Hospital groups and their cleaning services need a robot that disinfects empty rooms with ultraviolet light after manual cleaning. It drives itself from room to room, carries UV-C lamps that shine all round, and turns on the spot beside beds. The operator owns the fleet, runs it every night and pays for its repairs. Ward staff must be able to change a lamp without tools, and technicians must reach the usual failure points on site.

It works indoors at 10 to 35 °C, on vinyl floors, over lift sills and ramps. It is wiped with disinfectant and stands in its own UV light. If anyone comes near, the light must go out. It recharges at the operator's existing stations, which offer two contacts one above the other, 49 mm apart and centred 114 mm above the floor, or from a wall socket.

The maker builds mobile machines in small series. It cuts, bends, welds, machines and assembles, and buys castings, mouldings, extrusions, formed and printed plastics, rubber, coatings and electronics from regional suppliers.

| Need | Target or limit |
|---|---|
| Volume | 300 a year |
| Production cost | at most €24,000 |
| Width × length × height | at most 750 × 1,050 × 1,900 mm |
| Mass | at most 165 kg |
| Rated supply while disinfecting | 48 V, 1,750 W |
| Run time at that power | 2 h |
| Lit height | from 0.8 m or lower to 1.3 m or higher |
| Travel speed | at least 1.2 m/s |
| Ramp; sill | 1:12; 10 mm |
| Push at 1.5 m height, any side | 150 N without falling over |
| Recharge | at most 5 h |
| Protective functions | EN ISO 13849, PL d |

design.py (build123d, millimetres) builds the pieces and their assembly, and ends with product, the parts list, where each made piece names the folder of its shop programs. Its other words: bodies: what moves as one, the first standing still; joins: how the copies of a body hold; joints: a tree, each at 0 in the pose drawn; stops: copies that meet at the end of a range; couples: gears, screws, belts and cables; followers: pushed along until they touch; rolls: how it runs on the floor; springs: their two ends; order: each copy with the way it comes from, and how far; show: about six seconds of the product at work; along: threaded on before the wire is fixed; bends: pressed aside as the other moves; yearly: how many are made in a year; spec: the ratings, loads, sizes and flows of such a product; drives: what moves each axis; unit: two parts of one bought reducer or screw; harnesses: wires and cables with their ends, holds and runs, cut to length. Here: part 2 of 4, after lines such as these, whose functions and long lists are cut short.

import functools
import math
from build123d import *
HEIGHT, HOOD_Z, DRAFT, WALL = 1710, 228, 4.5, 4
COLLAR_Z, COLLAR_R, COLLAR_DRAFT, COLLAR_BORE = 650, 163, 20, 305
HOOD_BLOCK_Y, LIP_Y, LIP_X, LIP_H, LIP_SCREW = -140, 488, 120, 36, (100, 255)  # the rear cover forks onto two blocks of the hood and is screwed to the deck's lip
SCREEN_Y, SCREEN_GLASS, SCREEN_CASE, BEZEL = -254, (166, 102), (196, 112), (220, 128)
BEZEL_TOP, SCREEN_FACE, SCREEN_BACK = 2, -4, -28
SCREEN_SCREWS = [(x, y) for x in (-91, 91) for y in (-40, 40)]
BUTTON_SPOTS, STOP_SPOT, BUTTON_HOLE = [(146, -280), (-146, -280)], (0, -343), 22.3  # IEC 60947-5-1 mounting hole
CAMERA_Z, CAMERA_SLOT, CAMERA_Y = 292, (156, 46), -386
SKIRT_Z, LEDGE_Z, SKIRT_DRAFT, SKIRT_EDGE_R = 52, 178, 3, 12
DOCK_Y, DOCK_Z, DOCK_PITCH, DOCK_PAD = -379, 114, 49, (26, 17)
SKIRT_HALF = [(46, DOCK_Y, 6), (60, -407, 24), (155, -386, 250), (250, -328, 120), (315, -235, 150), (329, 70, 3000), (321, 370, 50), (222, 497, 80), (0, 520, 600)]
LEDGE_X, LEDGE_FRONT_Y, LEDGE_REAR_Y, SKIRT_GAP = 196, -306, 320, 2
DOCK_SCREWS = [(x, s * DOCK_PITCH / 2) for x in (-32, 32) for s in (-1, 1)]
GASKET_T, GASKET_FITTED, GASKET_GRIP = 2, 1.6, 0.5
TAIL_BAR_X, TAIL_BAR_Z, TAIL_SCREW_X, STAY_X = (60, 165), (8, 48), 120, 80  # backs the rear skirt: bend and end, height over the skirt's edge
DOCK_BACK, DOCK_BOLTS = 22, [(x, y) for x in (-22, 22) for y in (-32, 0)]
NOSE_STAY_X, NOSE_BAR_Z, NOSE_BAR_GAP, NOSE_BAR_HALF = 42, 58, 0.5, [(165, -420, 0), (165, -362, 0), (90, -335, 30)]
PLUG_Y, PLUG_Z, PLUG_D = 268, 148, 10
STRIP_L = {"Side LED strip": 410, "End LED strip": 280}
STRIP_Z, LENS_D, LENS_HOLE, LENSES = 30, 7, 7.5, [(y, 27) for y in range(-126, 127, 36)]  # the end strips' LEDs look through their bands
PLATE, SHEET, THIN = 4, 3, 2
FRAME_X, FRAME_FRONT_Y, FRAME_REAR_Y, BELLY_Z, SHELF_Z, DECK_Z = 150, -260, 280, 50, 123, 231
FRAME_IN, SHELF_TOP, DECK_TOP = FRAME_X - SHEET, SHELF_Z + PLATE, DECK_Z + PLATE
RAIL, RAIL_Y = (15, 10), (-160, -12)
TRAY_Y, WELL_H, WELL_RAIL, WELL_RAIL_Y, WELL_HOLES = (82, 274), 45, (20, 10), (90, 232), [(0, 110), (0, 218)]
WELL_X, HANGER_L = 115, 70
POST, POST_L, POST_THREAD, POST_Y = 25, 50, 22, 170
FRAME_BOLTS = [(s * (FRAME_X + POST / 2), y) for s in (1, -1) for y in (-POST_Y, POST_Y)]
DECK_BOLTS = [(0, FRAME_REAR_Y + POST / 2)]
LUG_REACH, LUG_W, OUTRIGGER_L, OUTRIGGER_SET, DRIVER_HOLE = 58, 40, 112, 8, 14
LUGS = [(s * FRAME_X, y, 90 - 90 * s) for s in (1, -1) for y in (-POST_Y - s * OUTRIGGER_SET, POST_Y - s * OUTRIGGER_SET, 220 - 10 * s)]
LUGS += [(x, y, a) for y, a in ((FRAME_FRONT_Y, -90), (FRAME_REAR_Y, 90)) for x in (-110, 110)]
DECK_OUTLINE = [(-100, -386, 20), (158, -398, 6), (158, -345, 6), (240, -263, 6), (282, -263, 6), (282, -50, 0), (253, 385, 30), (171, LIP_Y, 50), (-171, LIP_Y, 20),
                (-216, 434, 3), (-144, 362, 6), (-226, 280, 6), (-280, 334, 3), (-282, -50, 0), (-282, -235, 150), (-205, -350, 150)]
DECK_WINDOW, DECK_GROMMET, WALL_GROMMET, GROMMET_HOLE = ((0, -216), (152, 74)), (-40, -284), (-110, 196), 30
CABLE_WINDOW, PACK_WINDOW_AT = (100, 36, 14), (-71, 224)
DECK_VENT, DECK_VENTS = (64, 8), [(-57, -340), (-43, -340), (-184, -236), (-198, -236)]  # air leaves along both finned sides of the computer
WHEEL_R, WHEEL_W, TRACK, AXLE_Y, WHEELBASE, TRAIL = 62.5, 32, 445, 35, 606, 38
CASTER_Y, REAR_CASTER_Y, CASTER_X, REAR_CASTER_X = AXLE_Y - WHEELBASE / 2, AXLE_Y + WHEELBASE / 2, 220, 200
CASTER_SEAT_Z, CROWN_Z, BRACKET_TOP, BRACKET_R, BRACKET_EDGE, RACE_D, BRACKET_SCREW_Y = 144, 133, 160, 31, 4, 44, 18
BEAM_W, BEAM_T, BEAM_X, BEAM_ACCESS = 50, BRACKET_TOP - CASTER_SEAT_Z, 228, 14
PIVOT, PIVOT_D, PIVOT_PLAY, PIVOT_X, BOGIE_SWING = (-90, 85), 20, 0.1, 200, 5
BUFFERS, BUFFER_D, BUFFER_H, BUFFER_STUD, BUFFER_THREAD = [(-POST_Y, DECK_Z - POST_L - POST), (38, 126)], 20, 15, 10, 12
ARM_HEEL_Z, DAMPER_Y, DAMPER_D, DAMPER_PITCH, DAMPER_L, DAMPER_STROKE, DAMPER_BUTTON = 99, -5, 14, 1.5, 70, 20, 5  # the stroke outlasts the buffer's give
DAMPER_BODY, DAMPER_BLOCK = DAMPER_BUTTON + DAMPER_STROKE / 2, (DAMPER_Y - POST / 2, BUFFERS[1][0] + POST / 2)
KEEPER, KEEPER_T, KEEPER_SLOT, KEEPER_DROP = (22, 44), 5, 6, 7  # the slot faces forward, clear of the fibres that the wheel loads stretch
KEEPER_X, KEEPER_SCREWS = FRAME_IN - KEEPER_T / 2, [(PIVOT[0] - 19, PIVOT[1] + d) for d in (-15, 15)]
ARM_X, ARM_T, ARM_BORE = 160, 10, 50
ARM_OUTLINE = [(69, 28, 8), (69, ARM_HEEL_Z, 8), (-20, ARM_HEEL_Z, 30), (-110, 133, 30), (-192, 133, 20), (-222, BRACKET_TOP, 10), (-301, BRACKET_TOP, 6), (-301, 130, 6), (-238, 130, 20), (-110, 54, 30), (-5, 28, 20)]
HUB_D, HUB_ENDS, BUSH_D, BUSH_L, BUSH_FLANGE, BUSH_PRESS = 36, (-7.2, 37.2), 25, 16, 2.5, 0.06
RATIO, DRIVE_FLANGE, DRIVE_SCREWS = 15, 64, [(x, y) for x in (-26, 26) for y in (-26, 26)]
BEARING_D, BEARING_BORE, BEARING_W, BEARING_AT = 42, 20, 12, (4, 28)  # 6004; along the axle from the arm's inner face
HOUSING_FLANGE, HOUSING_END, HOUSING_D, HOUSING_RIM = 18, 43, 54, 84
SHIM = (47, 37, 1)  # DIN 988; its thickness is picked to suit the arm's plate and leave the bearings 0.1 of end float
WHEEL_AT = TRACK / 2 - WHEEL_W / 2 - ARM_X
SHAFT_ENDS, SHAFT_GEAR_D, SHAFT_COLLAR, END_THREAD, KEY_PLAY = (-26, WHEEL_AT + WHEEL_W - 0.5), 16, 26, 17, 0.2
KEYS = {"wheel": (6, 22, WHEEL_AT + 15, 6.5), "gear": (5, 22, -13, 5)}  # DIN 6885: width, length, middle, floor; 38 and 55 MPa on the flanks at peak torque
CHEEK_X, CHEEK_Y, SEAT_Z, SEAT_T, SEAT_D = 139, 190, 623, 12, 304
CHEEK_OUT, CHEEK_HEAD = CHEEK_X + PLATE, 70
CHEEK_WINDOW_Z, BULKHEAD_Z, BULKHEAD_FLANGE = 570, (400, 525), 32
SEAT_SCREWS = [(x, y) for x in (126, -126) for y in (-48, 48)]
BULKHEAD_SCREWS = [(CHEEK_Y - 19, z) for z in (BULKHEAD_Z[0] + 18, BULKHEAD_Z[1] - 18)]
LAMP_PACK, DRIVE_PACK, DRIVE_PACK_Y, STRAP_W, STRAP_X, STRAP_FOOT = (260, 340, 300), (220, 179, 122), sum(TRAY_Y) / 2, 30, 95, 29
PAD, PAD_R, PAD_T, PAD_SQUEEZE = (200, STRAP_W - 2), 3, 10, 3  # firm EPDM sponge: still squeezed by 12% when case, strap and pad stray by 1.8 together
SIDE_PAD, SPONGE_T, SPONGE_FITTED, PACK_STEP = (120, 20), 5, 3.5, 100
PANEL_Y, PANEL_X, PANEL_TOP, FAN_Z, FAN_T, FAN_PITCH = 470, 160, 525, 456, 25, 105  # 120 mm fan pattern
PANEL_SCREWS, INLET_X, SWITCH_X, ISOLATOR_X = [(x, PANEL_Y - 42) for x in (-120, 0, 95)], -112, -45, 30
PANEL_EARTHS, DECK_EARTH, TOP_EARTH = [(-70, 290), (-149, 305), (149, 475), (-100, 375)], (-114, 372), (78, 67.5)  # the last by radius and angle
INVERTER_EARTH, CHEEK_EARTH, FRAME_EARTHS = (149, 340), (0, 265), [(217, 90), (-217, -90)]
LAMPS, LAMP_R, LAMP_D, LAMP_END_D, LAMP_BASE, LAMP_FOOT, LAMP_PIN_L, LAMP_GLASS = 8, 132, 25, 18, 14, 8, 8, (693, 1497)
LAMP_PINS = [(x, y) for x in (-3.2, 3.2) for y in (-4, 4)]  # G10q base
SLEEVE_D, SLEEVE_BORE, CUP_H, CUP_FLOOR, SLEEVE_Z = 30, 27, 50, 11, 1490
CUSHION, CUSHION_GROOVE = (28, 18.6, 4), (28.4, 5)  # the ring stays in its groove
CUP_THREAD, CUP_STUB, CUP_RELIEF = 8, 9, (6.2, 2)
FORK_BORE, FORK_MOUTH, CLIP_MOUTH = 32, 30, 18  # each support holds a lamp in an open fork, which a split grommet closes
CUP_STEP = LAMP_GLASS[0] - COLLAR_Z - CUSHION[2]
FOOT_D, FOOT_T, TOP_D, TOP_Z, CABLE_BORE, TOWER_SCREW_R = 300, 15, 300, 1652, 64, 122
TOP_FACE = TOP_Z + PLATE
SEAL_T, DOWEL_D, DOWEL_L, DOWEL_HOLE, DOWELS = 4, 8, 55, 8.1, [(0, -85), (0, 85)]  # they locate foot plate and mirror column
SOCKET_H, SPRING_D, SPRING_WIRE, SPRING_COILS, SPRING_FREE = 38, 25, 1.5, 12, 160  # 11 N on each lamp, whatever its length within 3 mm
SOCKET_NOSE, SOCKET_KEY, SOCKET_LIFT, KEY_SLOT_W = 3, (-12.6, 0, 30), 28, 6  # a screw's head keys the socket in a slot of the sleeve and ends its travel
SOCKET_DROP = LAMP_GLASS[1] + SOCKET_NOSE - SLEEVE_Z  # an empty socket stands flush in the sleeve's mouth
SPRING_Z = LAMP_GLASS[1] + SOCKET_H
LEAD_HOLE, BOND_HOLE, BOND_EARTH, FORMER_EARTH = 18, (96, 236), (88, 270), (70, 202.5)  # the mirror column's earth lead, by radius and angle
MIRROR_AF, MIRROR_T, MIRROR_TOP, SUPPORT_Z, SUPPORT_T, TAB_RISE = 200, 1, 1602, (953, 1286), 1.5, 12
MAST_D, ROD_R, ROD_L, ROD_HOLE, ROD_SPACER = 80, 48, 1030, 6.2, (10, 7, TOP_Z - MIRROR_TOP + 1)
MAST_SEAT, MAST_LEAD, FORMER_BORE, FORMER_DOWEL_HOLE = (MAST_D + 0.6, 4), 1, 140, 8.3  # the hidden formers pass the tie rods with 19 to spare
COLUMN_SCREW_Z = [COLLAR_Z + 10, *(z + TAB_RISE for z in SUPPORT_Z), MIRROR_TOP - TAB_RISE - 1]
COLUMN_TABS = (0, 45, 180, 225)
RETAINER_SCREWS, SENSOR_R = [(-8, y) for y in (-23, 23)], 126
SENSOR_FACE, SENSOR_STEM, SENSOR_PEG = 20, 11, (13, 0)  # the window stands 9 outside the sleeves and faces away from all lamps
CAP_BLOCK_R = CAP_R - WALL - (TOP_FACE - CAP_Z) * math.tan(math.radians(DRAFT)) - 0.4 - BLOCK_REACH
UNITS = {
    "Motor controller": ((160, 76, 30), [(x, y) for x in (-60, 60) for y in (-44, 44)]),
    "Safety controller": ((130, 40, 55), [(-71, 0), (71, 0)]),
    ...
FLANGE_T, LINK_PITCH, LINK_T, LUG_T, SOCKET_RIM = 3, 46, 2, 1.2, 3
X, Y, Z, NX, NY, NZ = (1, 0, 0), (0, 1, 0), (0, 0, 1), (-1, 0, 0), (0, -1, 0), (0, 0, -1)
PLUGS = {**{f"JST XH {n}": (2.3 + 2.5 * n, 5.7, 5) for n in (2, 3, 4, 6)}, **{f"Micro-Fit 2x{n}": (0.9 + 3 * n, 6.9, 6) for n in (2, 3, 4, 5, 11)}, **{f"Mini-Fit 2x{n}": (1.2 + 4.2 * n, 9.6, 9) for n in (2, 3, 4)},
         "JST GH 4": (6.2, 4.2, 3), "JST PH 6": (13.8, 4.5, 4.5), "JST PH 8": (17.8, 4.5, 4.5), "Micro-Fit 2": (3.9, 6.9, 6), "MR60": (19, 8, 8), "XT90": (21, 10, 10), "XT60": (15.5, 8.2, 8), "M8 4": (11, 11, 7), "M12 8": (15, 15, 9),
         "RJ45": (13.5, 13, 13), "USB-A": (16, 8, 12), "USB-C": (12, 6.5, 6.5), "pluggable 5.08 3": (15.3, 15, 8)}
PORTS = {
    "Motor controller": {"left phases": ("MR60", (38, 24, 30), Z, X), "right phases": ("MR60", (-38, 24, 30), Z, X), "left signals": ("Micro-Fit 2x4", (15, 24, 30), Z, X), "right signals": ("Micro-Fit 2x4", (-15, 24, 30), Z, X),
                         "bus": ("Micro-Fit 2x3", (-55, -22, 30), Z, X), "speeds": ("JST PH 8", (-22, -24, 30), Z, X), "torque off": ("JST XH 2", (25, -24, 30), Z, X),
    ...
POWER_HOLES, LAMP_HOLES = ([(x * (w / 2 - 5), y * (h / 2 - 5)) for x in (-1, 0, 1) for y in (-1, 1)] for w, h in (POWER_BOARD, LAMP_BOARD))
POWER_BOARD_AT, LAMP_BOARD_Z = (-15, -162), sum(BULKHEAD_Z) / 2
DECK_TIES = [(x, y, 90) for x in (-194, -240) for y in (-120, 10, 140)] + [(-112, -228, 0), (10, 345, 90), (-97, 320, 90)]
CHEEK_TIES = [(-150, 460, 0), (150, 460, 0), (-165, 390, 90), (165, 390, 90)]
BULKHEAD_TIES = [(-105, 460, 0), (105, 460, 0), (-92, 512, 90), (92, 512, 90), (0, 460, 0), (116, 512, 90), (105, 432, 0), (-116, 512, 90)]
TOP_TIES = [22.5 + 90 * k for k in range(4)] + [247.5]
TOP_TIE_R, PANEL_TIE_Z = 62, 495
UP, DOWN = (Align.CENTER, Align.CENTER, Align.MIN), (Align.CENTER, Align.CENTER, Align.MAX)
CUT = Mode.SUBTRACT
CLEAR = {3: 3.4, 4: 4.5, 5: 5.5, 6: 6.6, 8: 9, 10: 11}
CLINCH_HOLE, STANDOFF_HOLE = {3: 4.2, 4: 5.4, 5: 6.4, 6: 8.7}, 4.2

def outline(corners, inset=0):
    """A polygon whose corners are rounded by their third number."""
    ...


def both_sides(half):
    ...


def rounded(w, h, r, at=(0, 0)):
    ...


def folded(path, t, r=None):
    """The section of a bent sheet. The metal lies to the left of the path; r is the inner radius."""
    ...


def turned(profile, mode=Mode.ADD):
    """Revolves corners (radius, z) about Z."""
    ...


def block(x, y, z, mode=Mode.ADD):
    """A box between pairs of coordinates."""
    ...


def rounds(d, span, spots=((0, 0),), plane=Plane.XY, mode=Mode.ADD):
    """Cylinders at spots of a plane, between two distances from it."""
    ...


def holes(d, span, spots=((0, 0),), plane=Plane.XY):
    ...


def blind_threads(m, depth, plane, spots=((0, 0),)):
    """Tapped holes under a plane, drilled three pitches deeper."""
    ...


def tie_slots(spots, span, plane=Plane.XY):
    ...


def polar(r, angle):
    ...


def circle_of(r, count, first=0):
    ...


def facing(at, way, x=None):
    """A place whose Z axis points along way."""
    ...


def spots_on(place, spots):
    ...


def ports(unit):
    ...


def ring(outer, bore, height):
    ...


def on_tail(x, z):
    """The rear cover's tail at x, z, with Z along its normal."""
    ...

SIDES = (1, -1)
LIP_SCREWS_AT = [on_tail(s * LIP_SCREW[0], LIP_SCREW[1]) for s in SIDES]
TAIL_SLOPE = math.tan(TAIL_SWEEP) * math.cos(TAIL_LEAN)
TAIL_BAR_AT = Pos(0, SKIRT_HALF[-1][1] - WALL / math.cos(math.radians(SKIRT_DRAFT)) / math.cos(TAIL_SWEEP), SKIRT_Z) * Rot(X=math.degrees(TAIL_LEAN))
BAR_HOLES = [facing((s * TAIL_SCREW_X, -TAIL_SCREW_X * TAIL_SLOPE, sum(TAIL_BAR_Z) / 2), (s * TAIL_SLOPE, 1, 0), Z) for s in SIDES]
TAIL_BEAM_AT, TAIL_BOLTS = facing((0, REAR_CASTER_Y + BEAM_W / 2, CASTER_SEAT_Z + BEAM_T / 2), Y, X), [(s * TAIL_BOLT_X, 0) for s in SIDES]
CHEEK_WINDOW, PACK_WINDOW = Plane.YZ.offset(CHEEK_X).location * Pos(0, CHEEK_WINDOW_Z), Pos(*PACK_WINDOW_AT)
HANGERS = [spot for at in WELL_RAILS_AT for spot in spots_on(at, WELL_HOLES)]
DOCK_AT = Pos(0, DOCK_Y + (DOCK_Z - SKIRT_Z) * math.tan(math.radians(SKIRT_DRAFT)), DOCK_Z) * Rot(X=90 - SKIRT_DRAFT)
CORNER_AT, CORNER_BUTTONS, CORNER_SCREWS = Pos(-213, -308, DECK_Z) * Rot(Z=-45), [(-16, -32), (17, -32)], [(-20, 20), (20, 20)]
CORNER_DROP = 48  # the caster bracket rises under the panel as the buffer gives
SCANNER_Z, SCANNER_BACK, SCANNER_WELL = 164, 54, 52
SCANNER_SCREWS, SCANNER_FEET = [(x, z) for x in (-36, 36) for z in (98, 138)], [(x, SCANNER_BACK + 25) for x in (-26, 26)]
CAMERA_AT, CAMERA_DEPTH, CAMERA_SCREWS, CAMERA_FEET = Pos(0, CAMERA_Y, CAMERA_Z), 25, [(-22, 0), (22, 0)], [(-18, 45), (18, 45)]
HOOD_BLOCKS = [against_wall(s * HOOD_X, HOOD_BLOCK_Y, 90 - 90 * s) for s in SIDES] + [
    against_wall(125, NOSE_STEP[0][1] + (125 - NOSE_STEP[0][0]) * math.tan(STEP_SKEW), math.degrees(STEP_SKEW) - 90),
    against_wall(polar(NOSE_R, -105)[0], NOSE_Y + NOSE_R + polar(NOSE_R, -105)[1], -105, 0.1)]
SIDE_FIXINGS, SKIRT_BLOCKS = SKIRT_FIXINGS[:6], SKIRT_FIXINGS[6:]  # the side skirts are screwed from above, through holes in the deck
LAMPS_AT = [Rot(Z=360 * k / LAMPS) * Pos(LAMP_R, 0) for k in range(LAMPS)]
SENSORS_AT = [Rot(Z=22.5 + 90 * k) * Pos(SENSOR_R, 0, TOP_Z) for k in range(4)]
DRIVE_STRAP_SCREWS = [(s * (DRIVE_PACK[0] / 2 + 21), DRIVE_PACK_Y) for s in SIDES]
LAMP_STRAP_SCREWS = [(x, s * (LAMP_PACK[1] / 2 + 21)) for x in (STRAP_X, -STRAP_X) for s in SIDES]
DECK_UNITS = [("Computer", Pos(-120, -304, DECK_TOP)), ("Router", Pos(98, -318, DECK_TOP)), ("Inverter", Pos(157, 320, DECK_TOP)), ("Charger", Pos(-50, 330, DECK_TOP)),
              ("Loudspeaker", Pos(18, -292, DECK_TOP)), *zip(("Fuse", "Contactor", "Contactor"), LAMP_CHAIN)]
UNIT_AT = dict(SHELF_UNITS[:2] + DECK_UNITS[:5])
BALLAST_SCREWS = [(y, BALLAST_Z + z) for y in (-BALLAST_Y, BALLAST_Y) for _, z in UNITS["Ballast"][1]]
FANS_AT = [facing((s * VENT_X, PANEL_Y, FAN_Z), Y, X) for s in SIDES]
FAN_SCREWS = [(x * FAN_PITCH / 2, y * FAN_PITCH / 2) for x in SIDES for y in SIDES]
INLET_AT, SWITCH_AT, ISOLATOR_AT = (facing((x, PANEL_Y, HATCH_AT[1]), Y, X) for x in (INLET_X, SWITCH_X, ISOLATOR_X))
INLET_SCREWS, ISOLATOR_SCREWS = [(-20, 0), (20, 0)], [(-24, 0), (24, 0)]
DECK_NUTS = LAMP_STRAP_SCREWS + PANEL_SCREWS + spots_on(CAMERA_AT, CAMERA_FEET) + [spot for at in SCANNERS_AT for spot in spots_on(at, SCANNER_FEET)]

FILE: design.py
def make_dock_bracket():
    """It carries the contact block; the notch passes its plug and fuse."""
    side = NOSE_STAY_X + 2 * PLATE
    with BuildPart() as p:
        extrude(outline(both_sides([(side, -46, 3), (side, 44, 3), (34, 44, 2), (34, 17, 4)])), PLATE)
        holes(CLEAR[5], (0, PLATE), DOCK_BOLTS)  # M4, with room to set the block
    return p.part


def make_nose_stay():
    """Welded round the shelf's front edge, it carries the dock bracket and the nose bar."""
    low, high = (tuple((DOCK_AT * Pos(0, y, -DOCK_BACK - PLATE)).position)[1:] for y in (-46, 38))
    foot, heel = NOSE_BAR_Z + PLATE, RAIL_Y[0] - 20
    with BuildPart() as p:
        extrude(outline([(FRAME_FRONT_Y, 168), (FRAME_FRONT_Y, SHELF_Z), (heel, SHELF_Z), (heel, SHELF_Z - 8, 3), (-320, foot, 20), (low[0], foot), low, high]), PLATE)
        holes(50, (0, PLATE), [(-308, 116)])
    return p.part


def make_nose_bar():
    """It follows the front skirt's lower edge, and takes a push on it."""
    lean = math.radians(SKIRT_DRAFT)
    inset = WALL / math.cos(lean) + (NOSE_BAR_Z + PLATE - SKIRT_Z) * math.tan(lean) + NOSE_BAR_GAP
    with BuildPart() as p:
        extrude(outline(both_sides(SKIRT_HALF), inset) & outline(both_sides(NOSE_BAR_HALF)), PLATE, dir=Z)
        holes(DRIVER_HOLE, (0, PLATE), [tuple(at.position)[:2] for at in HOOD_BLOCKS[2:]])  # for the driver of the hood's front screws
    return p.part


def make_battery_well():
    """A channel that rises between the side walls, clear of the rear casters; its floor runs on under the walls to the rails."""
    (front, back), wing = TRAY_Y, FRAME_X + WELL_RAIL[0]
    with BuildPart() as p:
        extrude(Plane.YZ * folded([(front, WELL_H), (front, 0), (back, 0), (back, WELL_H)], SHEET), WELL_X, both=True)
        extrude(rounded(2 * wing, WELL_RAIL_Y[1] - WELL_RAIL_Y[0], 5, (0, sum(WELL_RAIL_Y) / 2)), SHEET)
        holes(CLINCH_HOLE[6], (0, SHEET), DRIVE_STRAP_SCREWS + HANGERS)
    return p.part


def make_well_rail():
    width, height = WELL_RAIL
    with BuildPart() as p:
        block((-width / 2, width / 2), WELL_RAIL_Y, (0, height))
        holes(CLEAR[6], (0, height), WELL_HOLES)
    return p.part


def make_tail_bar():
    (bend, tip), (low, high) = TAIL_BAR_X, TAIL_BAR_Z
    with BuildPart() as p:
        extrude(Plane.XY.offset(low) * folded([(x, -abs(x) * TAIL_SLOPE) for x in (tip, bend, -bend, -tip)], PLATE), high - low)
        for at in BAR_HOLES:
            holes(5, (0, -PLATE), plane=Plane(at))
    return p.part


def make_tail_stay():
    """Hooked over the caster beam, it bears the rear skirt's ledge and carries the tail bar."""
    beam, top = REAR_CASTER_Y + BEAM_W / 2, LEDGE_Z - WALL
    face = -(STAY_X + PLATE / 2) * TAIL_SLOPE - PLATE * math.hypot(1, TAIL_SLOPE)
    low, high = (tuple((TAIL_BAR_AT * Pos(0, face, z)).position)[1:] for z in (TAIL_BAR_Z[0] + 5, TAIL_BAR_Z[1] - 5))
    with BuildPart() as p:
        extrude(outline([(beam - 40, BRACKET_TOP), (beam - 40, top, 4), (485, top, 10), high, low, (low[0] - 25, low[1], 20), (beam, CASTER_SEAT_Z - 6), (beam, BRACKET_TOP)]), PLATE)
        holes(48, (0, PLATE), [(452, 132)])
    return p.part


def make_tail_beam():
    """Welded between the stays, and bolted to the back of the caster beam."""
    with BuildPart() as p:
        Box(2 * STAY_X - PLATE, BEAM_T, BEAM_T, align=UP)
        holes(CLEAR[8], (0, BEAM_T), TAIL_BOLTS)
    return p.part


def make_caster_beam():
    with BuildPart() as p:
        Box(2 * BEAM_X, BEAM_W, BEAM_T, align=UP)
        holes(12, (0, BEAM_T), [(s * REAR_CASTER_X, 0) for s in SIDES])
        holes(BEAM_ACCESS, (0, BEAM_T), [(x, 0) for x, _, _ in LUGS[-2:]])  # for the driver of the rear skirt's screws
        blind_threads(8, END_THREAD, Plane((0, BEAM_W / 2, BEAM_T / 2), X, Y), TAIL_BOLTS)
    return p.part


def make_deck_post():
    with BuildPart() as p:
        Box(POST, POST, POST_L, align=DOWN)
        blind_threads(10, POST_THREAD, Plane.XY)
    return p.part


def make_buffer_block():
    with BuildPart() as p:
        Box(POST, POST, POST, align=UP)
        blind_threads(6, BUFFER_THREAD, Plane((0, 0, 0), z_dir=NZ))
    return p.part


def make_damper_block():
    with BuildPart() as p:
        block((-POST / 2, POST / 2), DAMPER_BLOCK, (0, POST))
        holes(DAMPER_D, (0, POST), [(0, DAMPER_Y)])
        blind_threads(6, BUFFER_THREAD, Plane((0, BUFFERS[1][0], 0), z_dir=NZ))
    return p.part


def make_skirt_lug():
    with BuildPart() as p:
        extrude(Plane.XZ * folded([(LUG_REACH + 26, 0), (0, 0), (0, -30)], PLATE), LUG_W / 2, both=True)
        holes(CLINCH_HOLE[5], (-PLATE, 0), [(LUG_REACH, 0)])
    return p.part


def make_outrigger():
    """Welded to a deck post, it reaches over the bogie arm and under a side skirt's ledge."""
    web, root, bend = OUTRIGGER_SET + POST / 2, LEDGE_X - FRAME_X - SKIRT_GAP, -2 * PLATE
    with BuildPart() as p:
        extrude(Plane.XZ.offset(-web) * outline([(4, 52, 2), (POST, 52, 6), (root, 20, 20), (root, bend - 4, 1.5), (root + PLATE, bend - 4, 1.5), (root + PLATE, bend), (OUTRIGGER_L, bend),
                                                 (OUTRIGGER_L, -36, 6), (root, -36, 20), (4, -16, 2)]), -PLATE)
        extrude(Plane.YZ.offset(root + PLATE) * folded([(web + PLATE, -20), (web + PLATE, 0), (-16, 0)], PLATE), OUTRIGGER_L - root - PLATE)
        holes(CLINCH_HOLE[5], (-PLATE, 0), [(LUG_REACH, 0)])
    return p.part


def make_deck():
    through, lean = (0, PLATE), math.radians(DRAFT)
    heel = on_tail(0, DECK_Z).position.Y - WALL / math.cos(lean)
    with BuildPart() as p:
        extrude(outline(DECK_OUTLINE), PLATE)
        extrude(Plane.YZ * folded([(LIP_Y - 5, 0), (heel, 0), (heel - LIP_H * math.tan(lean), LIP_H)], PLATE), LIP_X, both=True)
        for at in LIP_SCREWS_AT:
            holes(5, (-WALL, -WALL - PLATE), plane=Plane(Pos(0, 0, -DECK_Z) * at))
        extrude(PACK_WINDOW * cable_window(), PLATE, mode=CUT)  # finger and thumb reach the drive pack's plugs
        holes(8, through, spots_on(UNIT_AT["Loudspeaker"], [(0, 0), *circle_of(14, 6)]))
        extrude(rounded(*DECK_WINDOW[1], 10, DECK_WINDOW[0]), PLATE, mode=CUT)
        extrude(rounded(220, 240, 20, (0, -20)), PLATE, mode=CUT)
        holes(GROMMET_HOLE, through, [DECK_GROMMET])
        holes(DRIVER_HOLE, through, [tuple(at.position)[:2] for at in SIDE_FIXINGS])
        with BuildSketch():
            with Locations(*DECK_VENTS):
                SlotOverall(*DECK_VENT, rotation=90)
        extrude(amount=PLATE, mode=CUT)
        holes(CLEAR[10], through, FRAME_BOLTS + DECK_BOLTS)
        holes(CLEAR[6], through, [tuple(at.position)[:2] for at in HOOD_BLOCKS])  # M5, with room to set the hood
        holes(CLEAR[5], through, spots_on(CORNER_AT, CORNER_SCREWS))
        holes(CLINCH_HOLE[6], through, DECK_NUTS)
        holes(6, through, [DECK_EARTH, *FRAME_EARTHS])
        holes(4, through, [spot for unit, at in DECK_UNITS for spot in spots_on(at, UNITS[unit][1])])
        tie_slots(DECK_TIES, through)
    return p.part


def make_corner_panel():
    with BuildPart() as p:
        extrude(Plane.YZ * folded([(32, 0), (0, 0), (0, -CORNER_DROP)], SHEET), 38, both=True)
        holes(BUTTON_HOLE, (0, -SHEET), CORNER_BUTTONS, Plane.XZ)
        holes(CLINCH_HOLE[5], (0, -SHEET), CORNER_SCREWS)
    return p.part


def make_scanner_bracket():
    foot, back = DECK_TOP - SCANNER_Z, (-SCANNER_BACK, -SCANNER_BACK - SHEET)
    with BuildPart() as p:
        extrude(Plane.YZ * folded([(SCANNER_BACK, 148), (SCANNER_BACK, foot), (SCANNER_BACK + 38, foot)], SHEET), 45, both=True)
        holes(CLEAR[5], back, SCANNER_SCREWS, Plane.XZ)
        for d, port in ((30, "system"), (18, "data")):
            holes(d, back, [PORTS["Scanner"][port][1][::2]], Plane.XZ)
        holes(CLEAR[6], (foot, foot + SHEET), SCANNER_FEET)
    return p.part


def make_camera_bracket():
    foot = DECK_TOP - CAMERA_Z
    with BuildPart() as p:
        extrude(Plane.YZ * folded([(CAMERA_DEPTH, 12), (CAMERA_DEPTH, foot), (CAMERA_DEPTH + 32, foot)], THIN), 32, both=True)
        holes(CLEAR[4], (-CAMERA_DEPTH, -CAMERA_DEPTH - THIN), CAMERA_SCREWS, Plane.XZ)
        holes(CLEAR[6], (foot, foot + THIN), CAMERA_FEET)
    return p.part



BRACKET_SCREWS = [(CASTER_Y + s * BRACKET_SCREW_Y, (CROWN_Z + BRACKET_TOP) / 2) for s in SIDES]
# Turned profiles are (diameter, z)
HUB_PROFILE = [(HUB_D - 2, HUB_ENDS[0]), (HUB_D, HUB_ENDS[0] + 1), (HUB_D, ARM_T), (HUB_D + 6, ARM_T), (HUB_D + 6, HUB_ENDS[1] - 1), (HUB_D + 4, HUB_ENDS[1])]
BUSH_PROFILE = [(BUSH_D - 1, -BUSH_L), (BUSH_D + BUSH_PRESS, 1 - BUSH_L), (BUSH_D + BUSH_PRESS, 0), (32, 0), (32, BUSH_FLANGE)]
HOUSING_PROFILE = [(ARM_BORE - 1.5, BEARING_AT[0]), (ARM_BORE - 0.04, BEARING_AT[0] + 0.7), (ARM_BORE - 0.04, ARM_T), (HOUSING_RIM, ARM_T), (HOUSING_RIM, HOUSING_FLANGE),
                   (HOUSING_D, HOUSING_FLANGE), (HOUSING_D, HOUSING_END - 1), (HOUSING_D - 2, HOUSING_END)]
BEARING_STOP = BEARING_AT[1] + BEARING_W
HOUSING_BORE = [(BEARING_D + 1, BEARING_AT[0]), (BEARING_D, BEARING_AT[0] + 0.5), (BEARING_D, BEARING_STOP), (37, BEARING_STOP), (37, HOUSING_END)]
SHAFT_PROFILE = [(SHAFT_GEAR_D - 1.5, SHAFT_ENDS[0]), (SHAFT_GEAR_D - 0.03, SHAFT_ENDS[0] + 0.7), (SHAFT_GEAR_D - 0.03, 0), (BEARING_BORE - 1, 0), (BEARING_BORE + 0.01, 0.5), (BEARING_BORE + 0.01, BEARING_STOP),
                 (SHAFT_COLLAR, BEARING_STOP), (SHAFT_COLLAR, WHEEL_AT), (BEARING_BORE - 0.03, WHEEL_AT), (BEARING_BORE - 0.03, SHAFT_ENDS[1] - 0.7), (BEARING_BORE - 1.5, SHAFT_ENDS[1])]
CLIP_GROOVE = (19, 1.3)  # DIN 471 for a shaft of 20


def radii(profile):
    return [(d / 2, z) for d, z in profile]


def make_pivot_shaft():
    with BuildPart() as p:
        Cylinder((PIVOT_D - PIVOT_PLAY) / 2, 2 * PIVOT_X)
        chamfer(p.edges().filter_by(GeomType.CIRCLE), 1)
        for s in SIDES:
            blind_threads(8, END_THREAD, Plane((0, 0, s * PIVOT_X), z_dir=(0, 0, s)))
        block((-KEEPER_DROP, -PIVOT_D), (-PIVOT_D, PIVOT_D), (KEEPER_X - KEEPER_SLOT / 2, KEEPER_X + KEEPER_SLOT / 2), CUT)
    return p.part


def make_shaft_keeper():
    with BuildPart() as p:
        extrude(rounded(*KEEPER, 2, (PIVOT[0] - KEEPER_DROP - PIVOT_PLAY - KEEPER[0] / 2, PIVOT[1])), KEEPER_T)
        holes(5, (0, KEEPER_T), KEEPER_SCREWS)
    return p.part


def make_bogie_arm():
    with BuildPart() as p:
        extrude(outline(ARM_OUTLINE), ARM_T)
        holes(ARM_BORE, (0, ARM_T), [(AXLE_Y, WHEEL_R)])
        holes(CLEAR[5], (0, ARM_T), spots_on(Pos(AXLE_Y, WHEEL_R), DRIVE_SCREWS))
        holes(HUB_D + 0.3, (0, ARM_T), [PIVOT])
        holes(CLEAR[8], (0, ARM_T), BRACKET_SCREWS)
    return p.part


def make_bogie_hub():
    with BuildPart() as p:
        turned(radii([(0, HUB_ENDS[0]), *HUB_PROFILE, (0, HUB_ENDS[1])]))
        holes(BUSH_D, HUB_ENDS)
        chamfer(p.edges().filter_by(GeomType.CIRCLE).group_by(SortBy.RADIUS)[0], 0.5)
    return p.part


def make_pivot_bush():
    with BuildPart() as p:
        turned(radii([(0, -BUSH_L), *BUSH_PROFILE, (0, BUSH_FLANGE)]))
        holes(PIVOT_D, (-BUSH_L, BUSH_FLANGE))
        chamfer(p.edges().filter_by(GeomType.CIRCLE).group_by(SortBy.RADIUS)[0], 0.5)
    return p.part


def bracket_plan():
    with BuildSketch(mode=Mode.PRIVATE) as s:
        Circle(BRACKET_R)
        Rectangle(CASTER_X - ARM_X - ARM_T, 2 * BRACKET_R, align=(Align.MAX, Align.CENTER))
    return s.sketch


def make_caster_bracket():
    height = BRACKET_TOP - CROWN_Z
    with BuildPart() as p:
        extrude(bracket_plan(), height)
        chamfer(p.edges().group_by(Axis.Z)[-1], BRACKET_EDGE)
        holes(RACE_D + 2, (0, CASTER_SEAT_Z - CROWN_Z))
        holes(12, (0, height))
        blind_threads(8, END_THREAD, Plane((ARM_X + ARM_T - CASTER_X, 0, height / 2), Y, NX), [(s * BRACKET_SCREW_Y, 0) for s in SIDES])
    return p.part


def make_bearing_housing():
    with BuildPart() as p:
        turned(radii(HOUSING_PROFILE + HOUSING_BORE[::-1]))
        Box(DRIVE_FLANGE, DRIVE_FLANGE, HOUSING_END, align=UP, mode=Mode.INTERSECT)
        holes(CLEAR[5], (ARM_T, HOUSING_FLANGE), DRIVE_SCREWS)
    return p.part

def key_plan(which, play=0):
    width, length, middle, floor = KEYS[which]
    with BuildSketch(mode=Mode.PRIVATE) as s:
        SlotOverall(length + play, width)
    return Plane((floor, 0, middle), Z, X) * s.sketch


def make_wheel_shaft():
    with BuildPart() as p:
        turned(radii([(0, SHAFT_ENDS[0]), *SHAFT_PROFILE, (0, SHAFT_ENDS[1])]))
        add(Pos(0, 0, BEARING_AT[0] - CLIP_GROOVE[1]) * ring(SHAFT_COLLAR, *CLIP_GROOVE), mode=CUT)
        for which in KEYS:
            extrude(key_plan(which, KEY_PLAY), 10, mode=CUT)
        blind_threads(8, END_THREAD, Plane.XY.offset(SHAFT_ENDS[1]))
    return p.part


SPACER_L, OUTER_SPACER, INNER_SPACER = BEARING_AT[1] - BEARING_AT[0] - BEARING_W, (BEARING_D - 0.3, 37), (25, BEARING_BORE + 0.3)


def make_outer_spacer():
    return ring(*OUTER_SPACER, SPACER_L)


def make_inner_spacer():
    return ring(*INNER_SPACER, SPACER_L)


def parallel_key(which):
    with BuildPart() as p:
        extrude(key_plan(which), KEYS[which][0])
    return p.part


def keyed_bore(d, which, span):
    width, _, _, floor = KEYS[which]
    holes(d, span)
    block((0, floor + width + 0.3), (-width / 2, width / 2), span, CUT)


def make_drive_wheel():
    with BuildPart() as p:
        turned([(0, 0), (20, 0), (22, 10, 3), (44, 10, 3), (46, 0), (52, 0), (52, WHEEL_W), (46, WHEEL_W), (44, WHEEL_W - 10, 3), (22, WHEEL_W - 10, 3), (20, WHEEL_W), (0, WHEEL_W)])
        keyed_bore(BEARING_BORE, "wheel", (0, WHEEL_W))
        holes(12, (0, WHEEL_W), circle_of(33, 6))
    return p.part


def make_drive_tread():
    with BuildPart() as p:
        turned([(52, 0), (WHEEL_R, 0, 4), (WHEEL_R, WHEEL_W, 4), (52, WHEEL_W)])
    return p.part


def make_gearhead():
    with BuildPart() as p:
        extrude(rounded(DRIVE_FLANGE, DRIVE_FLANGE, 5), -10)
        rounds(62, (-52, -10))
        rounds(ARM_BORE - 0.04, (0, BEARING_AT[0] - SHIM[2]))
        chamfer(p.edges().group_by(Axis.Z)[-1], 0.7)
        holes(37, (-1, BEARING_AT[0]))
        holes(30.06, (-24, 0))
        holes(52, (-52, -24))
        holes(5, (-10, 0), DRIVE_SCREWS)
    return p.part


def make_planet_carrier():
    with BuildPart() as p:
        rounds(30, (-25, -0.5))
        rounds(50, (-51.9, -24.1))
        holes(13, (-52, -28))
        keyed_bore(SHAFT_GEAR_D, "gear", (SHAFT_ENDS[0] - 1, 0))
    return p.part


def make_motor_stator():
    with BuildPart() as p:
        extrude(Plane.XY.offset(-52) * rounded(60, 60, 12), -66)
        block((28, 39), (-9, 9), (-92, -64))
        holes(33, (-110, -60))
        holes(10.06, (-118, -52))
        ports("Motor stator")
    return p.part


def make_motor_rotor():
    with BuildPart() as p:
        turned([(0, -30), (6, -30), (6, -51.8), (5, -51.8), (5, -60.2), (16, -60.2), (16, -109), (5, -109), (5, -149), (0, -149)])
    return p.part


def make_brake_magnet():
    with BuildPart() as p:
        rounds(56, (-140, -118))
        block((24, 36), (-7, 7), (-137, -125))
        holes(46, (-124, -118))
        holes(12, (-140, -118))
        ports("Brake magnet")
    return p.part


def make_encoder():
    with BuildPart() as p:
        rounds(46, (-154, -140))
        block((15, 31), (-13, 13), (-153, -141))
        holes(34, (-151, -140))
        ports("Encoder")
    return p.part


def make_caster_stem():
    with BuildPart() as p:
        rounds(RACE_D, (CROWN_Z - 0.5, CASTER_SEAT_Z))
        rounds(12, (CASTER_SEAT_Z, BRACKET_TOP - 1))
        with BuildSketch(Plane.XY.offset(BRACKET_TOP - 1)):  # a 6 mm key tightens the stem from above
            RegularPolygon(3, 6, major_radius=False)
        extrude(amount=-7, mode=CUT)
        holes(24.06, (CROWN_Z - 1, CROWN_Z + 4))
        holes(34.2, (CROWN_Z + 4, CROWN_Z + 9))
    return p.part


def make_caster_fork():
    top = CROWN_Z - 0.7
    with BuildPart() as p:
        extrude(Plane.YZ * outline([(-26, top), (42, top, 8), (42, 106, 8), (10, 106, 12), (-TRAIL - 4, WHEEL_R - 22, 11), (-TRAIL - 16, WHEEL_R - 2, 11), (-26, 112, 20)]), 23, both=True)
        extrude(outline(both_sides([(23, -70, 0), (23, 14, 30), (13, 42, 8)])), CROWN_Z, mode=Mode.INTERSECT)
        holes(2 * WHEEL_R + 5, (-WHEEL_W / 2 - 1.2, WHEEL_W / 2 + 1.2), [(-TRAIL, WHEEL_R)], Plane.YZ)
        holes(8, (-25, 25), [(-TRAIL, WHEEL_R)], Plane.YZ)
        rounds(24, (top, CROWN_Z + 5))
        rounds(34, (CROWN_Z + 4.1, CROWN_Z + 9))
    return p.part


def make_caster_axle():
    with BuildPart() as p:
        turned([(0, -26), (7.5, -26, 2), (7.5, -23), (4, -23), (4, 23), (7.5, 23), (7.5, 26, 2), (0, 26)])
    return p.part


def make_caster_hub():
    half = [(4.03, WHEEL_W / 2 + 1), (16, WHEEL_W / 2 + 1), (42, 13), (43, 11), (46, 11), (46, 15), (50, 15)]
    with BuildPart() as p:
        turned(half + [(r, -z) for r, z in half[::-1]])
    return p.part


def make_caster_tyre():
    with BuildPart() as p:
        turned([(50, -WHEEL_W / 2), (WHEEL_R, -WHEEL_W / 2, 11), (WHEEL_R, WHEEL_W / 2, 11), (50, WHEEL_W / 2)])
    return p.part


# Tower frame and battery mounts

def cable_window(grown=0):
    w, h, r = CABLE_WINDOW
    return rounded(w + 2 * grown, h + 2 * grown, r + grown)


def make_cheek():
    under, wall = SEAT_Z - PLATE, (CHEEK_X, CHEEK_OUT)
    with BuildPart() as p:
        extrude(Plane.XZ * folded([(CHEEK_X - 36, under), (CHEEK_X, under), (CHEEK_X, DECK_TOP), (CHEEK_OUT + 40, DECK_TOP)], PLATE, 5), CHEEK_Y, both=True)
        extrude(Plane.YZ * outline(both_sides([(CHEEK_Y, DECK_TOP, 0), (CHEEK_Y, 530, 8), (CHEEK_HEAD, 598, 10), (CHEEK_HEAD, SEAT_Z, 0)])), 200, mode=Mode.INTERSECT)
        extrude(CHEEK_WINDOW * cable_window(), PLATE, mode=CUT)
        holes(CLEAR[10], (DECK_TOP, DECK_TOP + PLATE), FRAME_BOLTS[:2])
        holes(CLEAR[6], (under, SEAT_Z), SEAT_SCREWS[:2])
        holes(CLEAR[4], wall, [(s * y, z) for s in SIDES for y, z in BULKHEAD_SCREWS], Plane.YZ)
        holes(CLINCH_HOLE[4], wall, BALLAST_SCREWS, Plane.YZ)
        holes(6, wall, [CHEEK_EARTH], Plane.YZ)
        tie_slots(CHEEK_TIES, wall, Plane.YZ)
    return p.part


def make_bulkhead():
    web, tip = (CHEEK_Y, CHEEK_Y - THIN), BULKHEAD_FLANGE - CHEEK_Y
    with BuildPart() as p:
        extrude(Plane.XY.offset(BULKHEAD_Z[0]) * folded([(-CHEEK_X, tip), (-CHEEK_X, -CHEEK_Y), (CHEEK_X, -CHEEK_Y), (CHEEK_X, tip)], THIN), BULKHEAD_Z[1] - BULKHEAD_Z[0])
        holes(CLINCH_HOLE[4], (-CHEEK_X, CHEEK_X), [(-y, z) for y, z in BULKHEAD_SCREWS], Plane.YZ)
        holes(STANDOFF_HOLE, web, spots_on(Pos(0, LAMP_BOARD_Z), LAMP_HOLES), Plane.XZ)
        tie_slots(BULKHEAD_TIES, web, Plane.XZ)
    return p.part


def make_tower_seat():
    with BuildPart() as p:
        rounds(SEAT_D, (0, SEAT_T))
        holes(130, (0, SEAT_T))
        holes(DOWEL_D, (0, SEAT_T), DOWELS)
        holes(6, (0, SEAT_T), SEAT_SCREWS + circle_of(TOWER_SCREW_R, 8, 22.5))
    return p.part


def make_battery_tray():
    x = LAMP_PACK[0] / 2 + SPONGE_FITTED + THIN
    with BuildPart() as p:
        extrude(Plane.XZ * folded([(-x, 30), (-x, 0), (x, 0), (x, 30)], THIN), LAMP_PACK[1] / 2 + STRAP_FOOT + 1, both=True)
        for s in SIDES:
            extrude(rounded(152, 60, 8, (0, s * (LAMP_PACK[1] / 2 + 33))), THIN, mode=CUT)
        holes(CLEAR[6], (0, THIN), LAMP_STRAP_SCREWS)
    return p.part


def strap_corner(span, height):
    return span / 2 + 1, height + PAD_T - PAD_SQUEEZE


def strap(span, height):
    x, top = strap_corner(span, height)
    with BuildPart() as p:
        extrude(Plane.XZ * folded([(-x - STRAP_FOOT, 0), (-x, 0), (-x, top), (x, top), (x, 0), (x + STRAP_FOOT, 0)], THIN), STRAP_W / 2, both=True)
        holes(CLEAR[6], (0, THIN), [(s * (x + 20), 0) for s in SIDES])
    return p.part


def make_lamp_battery_strap():
    return strap(*LAMP_PACK[1:])


def make_drive_battery_strap():
    return strap(*DRIVE_PACK[::2])


def make_strap_pad():
    with BuildPart() as p:
        extrude(rounded(*PAD, PAD_R), PAD_T)
    return p.part


def make_side_pad():
    with BuildPart() as p:
        extrude(rounded(*SIDE_PAD, PAD_R), SPONGE_T)
    return p.part


def make_service_panel():
    face = (-PANEL_Y, THIN - PANEL_Y)
    with BuildPart() as p:
        extrude(Plane.YZ * folded([(PANEL_Y - 54, DECK_TOP), (PANEL_Y, DECK_TOP), (PANEL_Y, PANEL_TOP)], THIN), PANEL_X, both=True)
        for x in ((38, 84), (106, PANEL_X)):  # clear of contactor and inverter
            block(x, (PANEL_Y - 60, PANEL_Y - 36), (DECK_TOP, DECK_TOP + THIN), CUT)
        for at in FANS_AT:
            holes(114, (0, -THIN), plane=Plane(at))
            holes(CLEAR[4], (0, -THIN), FAN_SCREWS, Plane(at))
        extrude(INLET_AT * rounded(28, 20.5, 2), -THIN, mode=CUT)  # IEC 60320 C14
        holes(CLINCH_HOLE[3], (0, -THIN), INLET_SCREWS, Plane(INLET_AT))
        holes(BUTTON_HOLE, (0, -THIN), plane=Plane(SWITCH_AT))
        holes(32, (0, -THIN), plane=Plane(ISOLATOR_AT))
        holes(CLEAR[4], (0, -THIN), ISOLATOR_SCREWS, Plane(ISOLATOR_AT))
        holes(6, face, [*PANEL_EARTHS, INVERTER_EARTH], Plane.XZ)
        holes(CLEAR[6], (DECK_TOP, DECK_TOP + THIN), PANEL_SCREWS)
        tie_slots([(0, PANEL_TIE_Z, 90)], face, Plane.XZ)
    return p.part


# Tower

def foot_blank():
    with BuildPart() as p:
        rounds(FOOT_D, (0, FOOT_T))
        holes(CABLE_BORE, (0, FOOT_T))
        holes(DOWEL_HOLE, (0, FOOT_T), DOWELS)
        holes(6, (0, FOOT_T), circle_of(ROD_R, 4))
        holes(CLEAR[6], (0, FOOT_T), circle_of(TOWER_SCREW_R, 8, 22.5))
        holes(CUP_THREAD, (0, FOOT_T), circle_of(LAMP_R, LAMPS))
    return p.part


def make_foot_plate():
    with BuildPart() as p:
        add(foot_blank())
        holes(MAST_SEAT[0], (FOOT_T - MAST_SEAT[1], FOOT_T))
        chamfer(p.edges(Select.LAST).group_by(Axis.Z)[-1], MAST_LEAD)
    return p.part


def make_collar_seal():  # stands on the seat, and the hood's bore squeezes it against the foot plate
    r = FOOT_D / 2
    with BuildPart() as p:
        turned([(r, 0), (r + SEAL_T, 0), (r + SEAL_T, FOOT_T - 2), (COLLAR_BORE / 2 - 0.2, FOOT_T), (r, FOOT_T)])
    return p.part


def make_mast():
    return ring(MAST_D, MAST_D - 2 * SHEET, TOP_Z - COLLAR_Z + MAST_SEAT[1])


def make_column_spacer():
    return ring(*ROD_SPACER)


def make_cushion_ring():
    return ring(*CUSHION)


def make_lamp_spring():
    return ring(SPRING_D, SPRING_D - 2 * SPRING_WIRE, TOP_FACE - SPRING_Z)


def make_spring_retainer():
    with BuildPart() as p:
        extrude(rounded(12, 56, 4, (RETAINER_SCREWS[0][0], 0)), PLATE)
        rounds(SLEEVE_D, (0, PLATE))
        holes(LEAD_HOLE, (0, PLATE))
        holes(CLEAR[3], (0, PLATE), RETAINER_SCREWS)
    return p.part


def make_mirror_half():
    corners = [Vector(polar(MIRROR_AF / 2 / math.cos(math.pi / 8), 22.5 + 45 * k)) for k in range(5)]
    path = [corners[0] + (corners[1] - corners[0]).normalized() * 0.7, *corners[1:4], corners[4] + (corners[3] - corners[4]).normalized() * 0.7]
    with BuildPart() as p:
        extrude(folded(path, MIRROR_T, 2), MIRROR_TOP - COLLAR_Z)
        for angle in COLUMN_TABS[1:3]:
            holes(CLEAR[3], (MIRROR_AF / 2 - 3, MIRROR_AF / 2 + 1), [(0, z - COLLAR_Z) for z in COLUMN_SCREW_Z], Plane.YZ.rotated((0, 0, angle)))
    return p.part


def rod_holes(z):
    """With a lead-in from below."""
    with Locations(*(Pos(*spot, z) * Rot(X=180) for spot in circle_of(ROD_R, 4))):
        CounterSinkHole(ROD_HOLE / 2, 4, counter_sink_angle=90)


def former(bore):
    face = MIRROR_AF / 2 - MIRROR_T
    with BuildPart() as p:
        extrude(outline([(*spot, 4) for spot in circle_of((face - 0.3) / math.cos(math.pi / 8), 8, 22.5)]), -THIN)
        holes(bore, (0, -THIN))
        for angle in COLUMN_TABS:
            extrude(Rot(Z=angle) * rounded(16, 26, 1, (face, 0)), -THIN, mode=CUT)
            extrude(Plane.XZ.rotated((0, 0, angle)) * folded([(face, -TAB_RISE - 7), (face, 0), (face - 12, 0)], THIN), 10, both=True)
            holes(2.3, (face - THIN, face), [(0, -TAB_RISE)], Plane.YZ.rotated((0, 0, angle)))
    return p.part


def make_column_former():
    with BuildPart() as p:
        add(former(FORMER_BORE))
        holes(FORMER_DOWEL_HOLE, (0, -THIN), DOWELS)
    return p.part


def make_top_former():  # goes over rods and mast by itself, in plain sight
    with BuildPart() as p:
        add(former(MAST_D + 0.6))
        rod_holes(-THIN)
        holes(6, (0, -THIN), [polar(*FORMER_EARTH)])
    return p.part


def make_lamp_support():
    face = MIRROR_AF / 2
    with BuildPart() as p:
        with BuildSketch():
            RegularPolygon(face + 13, 8, major_radius=False, rotation=22.5)
            with Locations(*LAMPS_AT):
                Circle(FORK_BORE / 2 + 4)
                Rectangle(24, 24, align=(Align.MAX, Align.CENTER))
                Circle(FORK_BORE / 2, mode=CUT)
                add(Rot(Z=-90) * outline(both_sides([(FORK_MOUTH / 2, 0, 0), (FORK_MOUTH / 2, 8, 0), (FORK_MOUTH, 14, 0), (FORK_MOUTH, FORK_BORE, 0)])), mode=CUT)
            RegularPolygon(face + 0.4, 8, major_radius=False, rotation=22.5, mode=CUT)
        extrude(amount=SUPPORT_T)
        for angle in COLUMN_TABS:
            extrude(Rot(Z=angle) * rounded(11, 18, 1, (face, 0)), SUPPORT_T, mode=CUT)
            extrude(Plane.XZ.rotated((0, 0, angle)) * folded([(face, TAB_RISE + 6), (face, 0), (face + 9, 0)], SUPPORT_T), 7, both=True)
            holes(CLEAR[3], (face, face + SUPPORT_T), [(0, TAB_RISE)], Plane.YZ.rotated((0, 0, angle)))
    return p.part


CUP_PROFILE = [(SLEEVE_D - 0.8, CUP_H), (SLEEVE_D, CUP_H - 0.4), (SLEEVE_D, 0)]
STUB_PROFILE = [(CUP_THREAD - 2, -CUP_STUB), (CUP_THREAD, 1 - CUP_STUB), (CUP_THREAD, 0)]
CUP_BORE = [(SLEEVE_BORE + 0.8, CUP_H), (SLEEVE_BORE, CUP_H - 1), (SLEEVE_BORE, CUP_STEP), (20, CUP_STEP), (20, CUP_FLOOR)]


def make_lower_sleeve():
    with BuildPart() as p:
        turned(radii([*CUP_PROFILE, *STUB_PROFILE[::-1], (0, -CUP_STUB), (0, CUP_FLOOR), *CUP_BORE[::-1]]))
        add(Pos(0, 0, -CUP_RELIEF[1]) * ring(SLEEVE_D, *CUP_RELIEF), mode=CUT)
        holes(CUSHION_GROOVE[0], (CUP_STEP, CUP_STEP + CUSHION_GROOVE[1]))
    return p.part


KEY_SLOT = [LAMP_GLASS[1] + SOCKET_KEY[2] + travel - SLEEVE_Z for travel in (-SOCKET_DROP, SOCKET_LIFT)]


def make_upper_sleeve():
    with BuildPart() as p:
        add(ring(SLEEVE_D, SLEEVE_BORE, TOP_FACE - SLEEVE_Z))
        with BuildSketch(Plane.YZ):  # faces the column
            SlotCenterPoint((0, sum(KEY_SLOT) / 2), (0, KEY_SLOT[1]), KEY_SLOT_W)
        extrude(amount=-SLEEVE_D, mode=CUT)
    return p.part


def make_top_plate():
    through = (0, PLATE)
    with BuildPart() as p:
        rounds(TOP_D, through)
        holes(CABLE_BORE, through)
        holes(SLEEVE_D + 0.1, through, circle_of(LAMP_R, LAMPS))
        holes(3, through, [spot for at in LAMPS_AT for spot in spots_on(at, RETAINER_SCREWS)])
        rod_holes(0)
        holes(6, through, [polar(*TOP_EARTH), polar(*BOND_EARTH)])
        holes(LEAD_HOLE, through, [polar(*BOND_HOLE)])
        holes(10.5, through, circle_of(SENSOR_R, 4, 22.5))
        holes(CLEAR[3], through, [spot for at in SENSORS_AT for spot in spots_on(at, [SENSOR_PEG])])
        holes(CLEAR[5], through, circle_of(CAP_BLOCK_R, 4, 67.5))
        tie_slots([(*polar(TOP_TIE_R, a), a) for a in TOP_TIES], through)
    return p.part


def make_lamp():
    low, high = LAMP_GLASS
    with BuildPart() as p:
        rounds(LAMP_D, LAMP_GLASS)
        rounds(LAMP_END_D, (low - LAMP_FOOT, high + LAMP_BASE))
        rounds(2.3, (high + LAMP_BASE, high + LAMP_BASE + LAMP_PIN_L), LAMP_PINS)
    return p.part


def make_lamp_socket():  # slides in the upper sleeve, centres the lamp's base and bears on it
    with BuildPart() as p:
        rounds(SLEEVE_BORE - 0.8, (SOCKET_NOSE, SOCKET_H))
        holes(LAMP_END_D + 0.4, (SOCKET_NOSE, LAMP_BASE))
        chamfer(p.edges().group_by(Axis.Z)[0], 1.2)
        holes(2.3, (LAMP_BASE, LAMP_BASE + LAMP_PIN_L + 1), LAMP_PINS)
        with Locations(facing(SOCKET_KEY, NX)):
            Cylinder(3.5, 2, align=UP, mode=CUT)
            Cylinder(1.5, 7, align=DOWN, mode=CUT)
    return p.part


def make_edge_trim(wall=1.5, leg=5):
    """A U strip round a window on which cables rest."""
    with BuildPart() as p:
        extrude(Pos(0, 0, -wall) * cable_window(leg), PLATE + 2 * wall)
        extrude(cable_window(leg), PLATE, mode=CUT)
        extrude(cable_window(), PLATE)
        extrude(Pos(0, 0, -wall) * cable_window(-wall), PLATE + 2 * wall, mode=CUT)
    return p.part


def grommet(bore, hole, plate, lip=2):
    r, flange = bore / 2, hole / 2 + lip
    with BuildPart() as p:
        turned([(r, -lip, 1), (flange, -lip, 1), (flange, 0), (hole / 2, 0), (hole / 2, plate), (flange, plate), (flange, plate + lip, 1), (r, plate + lip, 1)])
    return p.part


def make_support_grommet():
    with BuildPart() as p:
        add(grommet(LAMP_D + 2, FORK_BORE, SUPPORT_T, 2.5))
        block((-FORK_BORE, 0), (-CLIP_MOUTH / 2, CLIP_MOUTH / 2), (-5, 5), CUT)
    return p.part


def make_motion_sensor():  # a peg turns its window outward
    with BuildPart() as p:
        extrude(rounded(30, 24, 3, (SENSOR_FACE - 15, 0)), -17)
        extrude(Plane.YZ.offset(SENSOR_FACE) * rounded(16, 7, 1, (0, -11.5)), -0.5, mode=CUT)
        rounds(10, (0, SENSOR_STEM))
        with Locations((0, 0, SENSOR_STEM)):
            Box(*(side + 0.4 for side in PLUGS["JST GH 4"]), align=DOWN, mode=CUT)
        rounds(3, (0, 3), [SENSOR_PEG])
    return p.part


# Bought electrics

def cased_unit(unit, ribs=0):
    (w, d, h), screws = UNITS[unit]
    with BuildPart() as p:
        extrude(rounded(w, d, 4), h)
        if ribs:
            with GridLocations(w, (d - 30) / ribs, 2, ribs + 1):
                Box(6, 4, h, align=UP, mode=CUT)
        extrude(rounded(*(max(side, *(2 * abs(spot[k]) + 11 for spot in screws)) for k, side in enumerate((w, d))), 4), FLANGE_T)
        holes(CLEAR[4], (0, FLANGE_T), screws)
        ports(unit)
    return p.part


def make_loudspeaker():  # speaks down through the deck
    with BuildPart() as p:
        add(cased_unit("Loudspeaker"))
        Cone(20, 8, 6, align=UP, mode=CUT)
    return p.part


def make_drive_battery():
    w, d, h = DRIVE_PACK
    with BuildPart() as p:
        extrude(rounded(w, d, 6), h)
        block((-w, w), (-d, 30 - d / 2), (PACK_STEP, h), CUT)
        ports("Drive battery")
    return p.part


def make_lamp_battery():
    w, d, h = LAMP_PACK
    with BuildPart() as p:
        extrude(rounded(w, d, 10), h)
        for s in SIDES:
            block((s * (w / 2 - 18), s * w), (-55, 55), (h - 55, h - 25), CUT)
        ports("Lamp battery")
    return p.part


def make_scanner():
    with BuildPart() as p:
        turned([(0, 0), (50, 0, 3), (50, 9, 2), (47, 10), (47, 22), (40, 62), (0, 62)])
        extrude(Plane.XY.offset(62) * outline(both_sides([(51, -51, 50), (51, SCANNER_BACK, 4)])), 90)
        holes(5, (-SCANNER_BACK, 9 - SCANNER_BACK), SCANNER_SCREWS, Plane.XZ)
        ports("Scanner")
    return p.part


def make_camera():
    with BuildPart() as p:
        with BuildSketch(Plane.XZ):
            SlotOverall(124, 28)
        extrude(amount=-CAMERA_DEPTH)
        holes(10, (0, -1), [(x, 0) for x in (-44, -14, 14, 44)], Plane.XZ)
        holes(4, (-CAMERA_DEPTH, 8 - CAMERA_DEPTH), CAMERA_SCREWS, Plane.XZ)
        ports("Camera")
    return p.part


def make_screen():
    with BuildPart() as p:
        extrude(Plane.XY.offset(SCREEN_FACE) * rounded(*SCREEN_CASE, 4), SCREEN_BACK - SCREEN_FACE)
        extrude(Plane.XY.offset(SCREEN_FACE) * rounded(*SCREEN_GLASS, 1), BEZEL_TOP - SCREEN_FACE - 0.3)
        holes(3, (SCREEN_FACE, SCREEN_FACE - 7), SCREEN_SCREWS)
        ports("Screen")
    return p.part


def panel_button(head, unit="Button", key=False):
    with BuildPart() as p:
        turned([(0, -34), (9.5, -34), (9.5, -14), (11, -14), (11, 0), *head])
        if key:
            Box(20, 3.5, 15, rotation=(0, 0, 45), align=UP)
        ports(unit)
    return p.part


def make_stop_button():
    return panel_button([(13, 0), (13, 4), (10.5, 5), (10.5, 11), (14.5, 14, 1), (14.5, 24, 3), (0, 25)], "Stop button")


def make_push_button():
    return panel_button([(15, 0), (15, 10, 2), (11.5, 10), (11.5, 9), (11, 9), (11, 11.5, 1), (0, 11.5)])


def selector_switch(unit):
    return panel_button([(14.5, 0), (14.5, 7, 2), (0, 7)], unit, key=True)


def make_dock_contacts():
    with BuildPart() as p:
        extrude(Plane.XY.offset(-WALL) * rounded(78, 88, 4), WALL - DOCK_BACK)
        for s in SIDES:
            extrude(Plane.XY.offset(-WALL) * rounded(*DOCK_PAD, 1, (0, s * DOCK_PITCH / 2)), WALL + GASKET_FITTED + THIN + 0.5)
        extrude(Plane.XY.offset(-DOCK_BACK) * rounded(26, 12, 2, (14, 30)), -14)  # the fuse's cap
        holes(3, (-WALL, -WALL - 9), DOCK_SCREWS)
        holes(4, (-DOCK_BACK, 9 - DOCK_BACK), DOCK_BOLTS)
        ports("Dock contacts")
    return p.part


def light_strip(strip):
    with BuildPart() as p:
        block((-6, 0), (-STRIP_L[strip] / 2, STRIP_L[strip] / 2), (-7, 7))
        if strip == "End LED strip":
            rounds(LENS_D, (0, 3.5), [(y, z - STRIP_Z) for y, z in LENSES], Plane.YZ)
            fillet(p.edges().group_by(Axis.X)[-1], 1.5)
        ports(strip)
    return p.part


def make_fan():
    with BuildPart() as p:
        extrude(Plane.XY.offset(-THIN) * rounded(120, 120, 6), -FAN_T)
        holes(114, (0, -30))
        rounds(44, (-THIN - 2, -THIN - FAN_T))
        with Locations((0, 0, -14)), PolarLocations(39, 7):
            Box(38, 24, 1.5, rotation=(40, 0, 0))
        holes(CLEAR[4], (0, -30), FAN_SCREWS)
    return p.part


def make_fan_guard():
    with BuildPart() as p:
        extrude(rounded(120, 120, 6), 4)
        with GridLocations(12, 0, 8, 1):
            Box(9, 92, 4, align=UP, mode=CUT)
        holes(CLEAR[4], (0, 4), FAN_SCREWS)
    return p.part


def make_fan_filter():
    with BuildPart() as p:
        extrude(rounded(120, 120, 6), 4)
        with BuildSketch():
            with GridLocations(12, 12, 10, 10):
                Rectangle(10.5, 10.5)
            Circle(56, mode=Mode.INTERSECT)
        extrude(amount=4, mode=CUT)
        holes(CLEAR[4], (0, 4), FAN_SCREWS)
    return p.part


def make_isolator():
    with BuildPart() as p:
        extrude(Plane.XY.offset(-THIN) * rounded(60, 48, 6), THIN - 34)
        rounds(30, (-THIN, 8))
        block((-4, 4), (-14, 14), (8, 20))
        holes(4, (-THIN, -THIN - 9), ISOLATOR_SCREWS)
        ports("Isolator")
    return p.part


def make_mains_inlet():
    with BuildPart() as p:
        extrude(rounded(50, 24, 5), FLANGE_T)
        extrude(rounded(27.4, 19.8, 2), -18)
        extrude(Plane.XY.offset(FLANGE_T) * rounded(24.5, 16.5, 2), -17, mode=CUT)
        with Locations((-7, 2, -14), (7, 2, -14), (0, -2, -14)):
            Box(2, 4, 13, align=UP)
        holes(CLEAR[3], (0, FLANGE_T), INLET_SCREWS)
    return p.part


def make_blanking_plug():
    with BuildPart() as p:
        r, barb = PLUG_D / 2 - 0.05, -WALL - 0.2
        turned([(0, 0), (r - 0.8, 0), (r - 0.8, barb - 2.5), (r - 0.3, barb - 2.5), (r + 0.45, barb), (r, barb), (r, 0), (7, 0), (7, 1.5, 1), (0, 1.5)])
        with PolarLocations(0, 2, angular_range=180):
            Box(2 * PLUG_D, 2, 10, align=DOWN, mode=CUT)
    return p.part
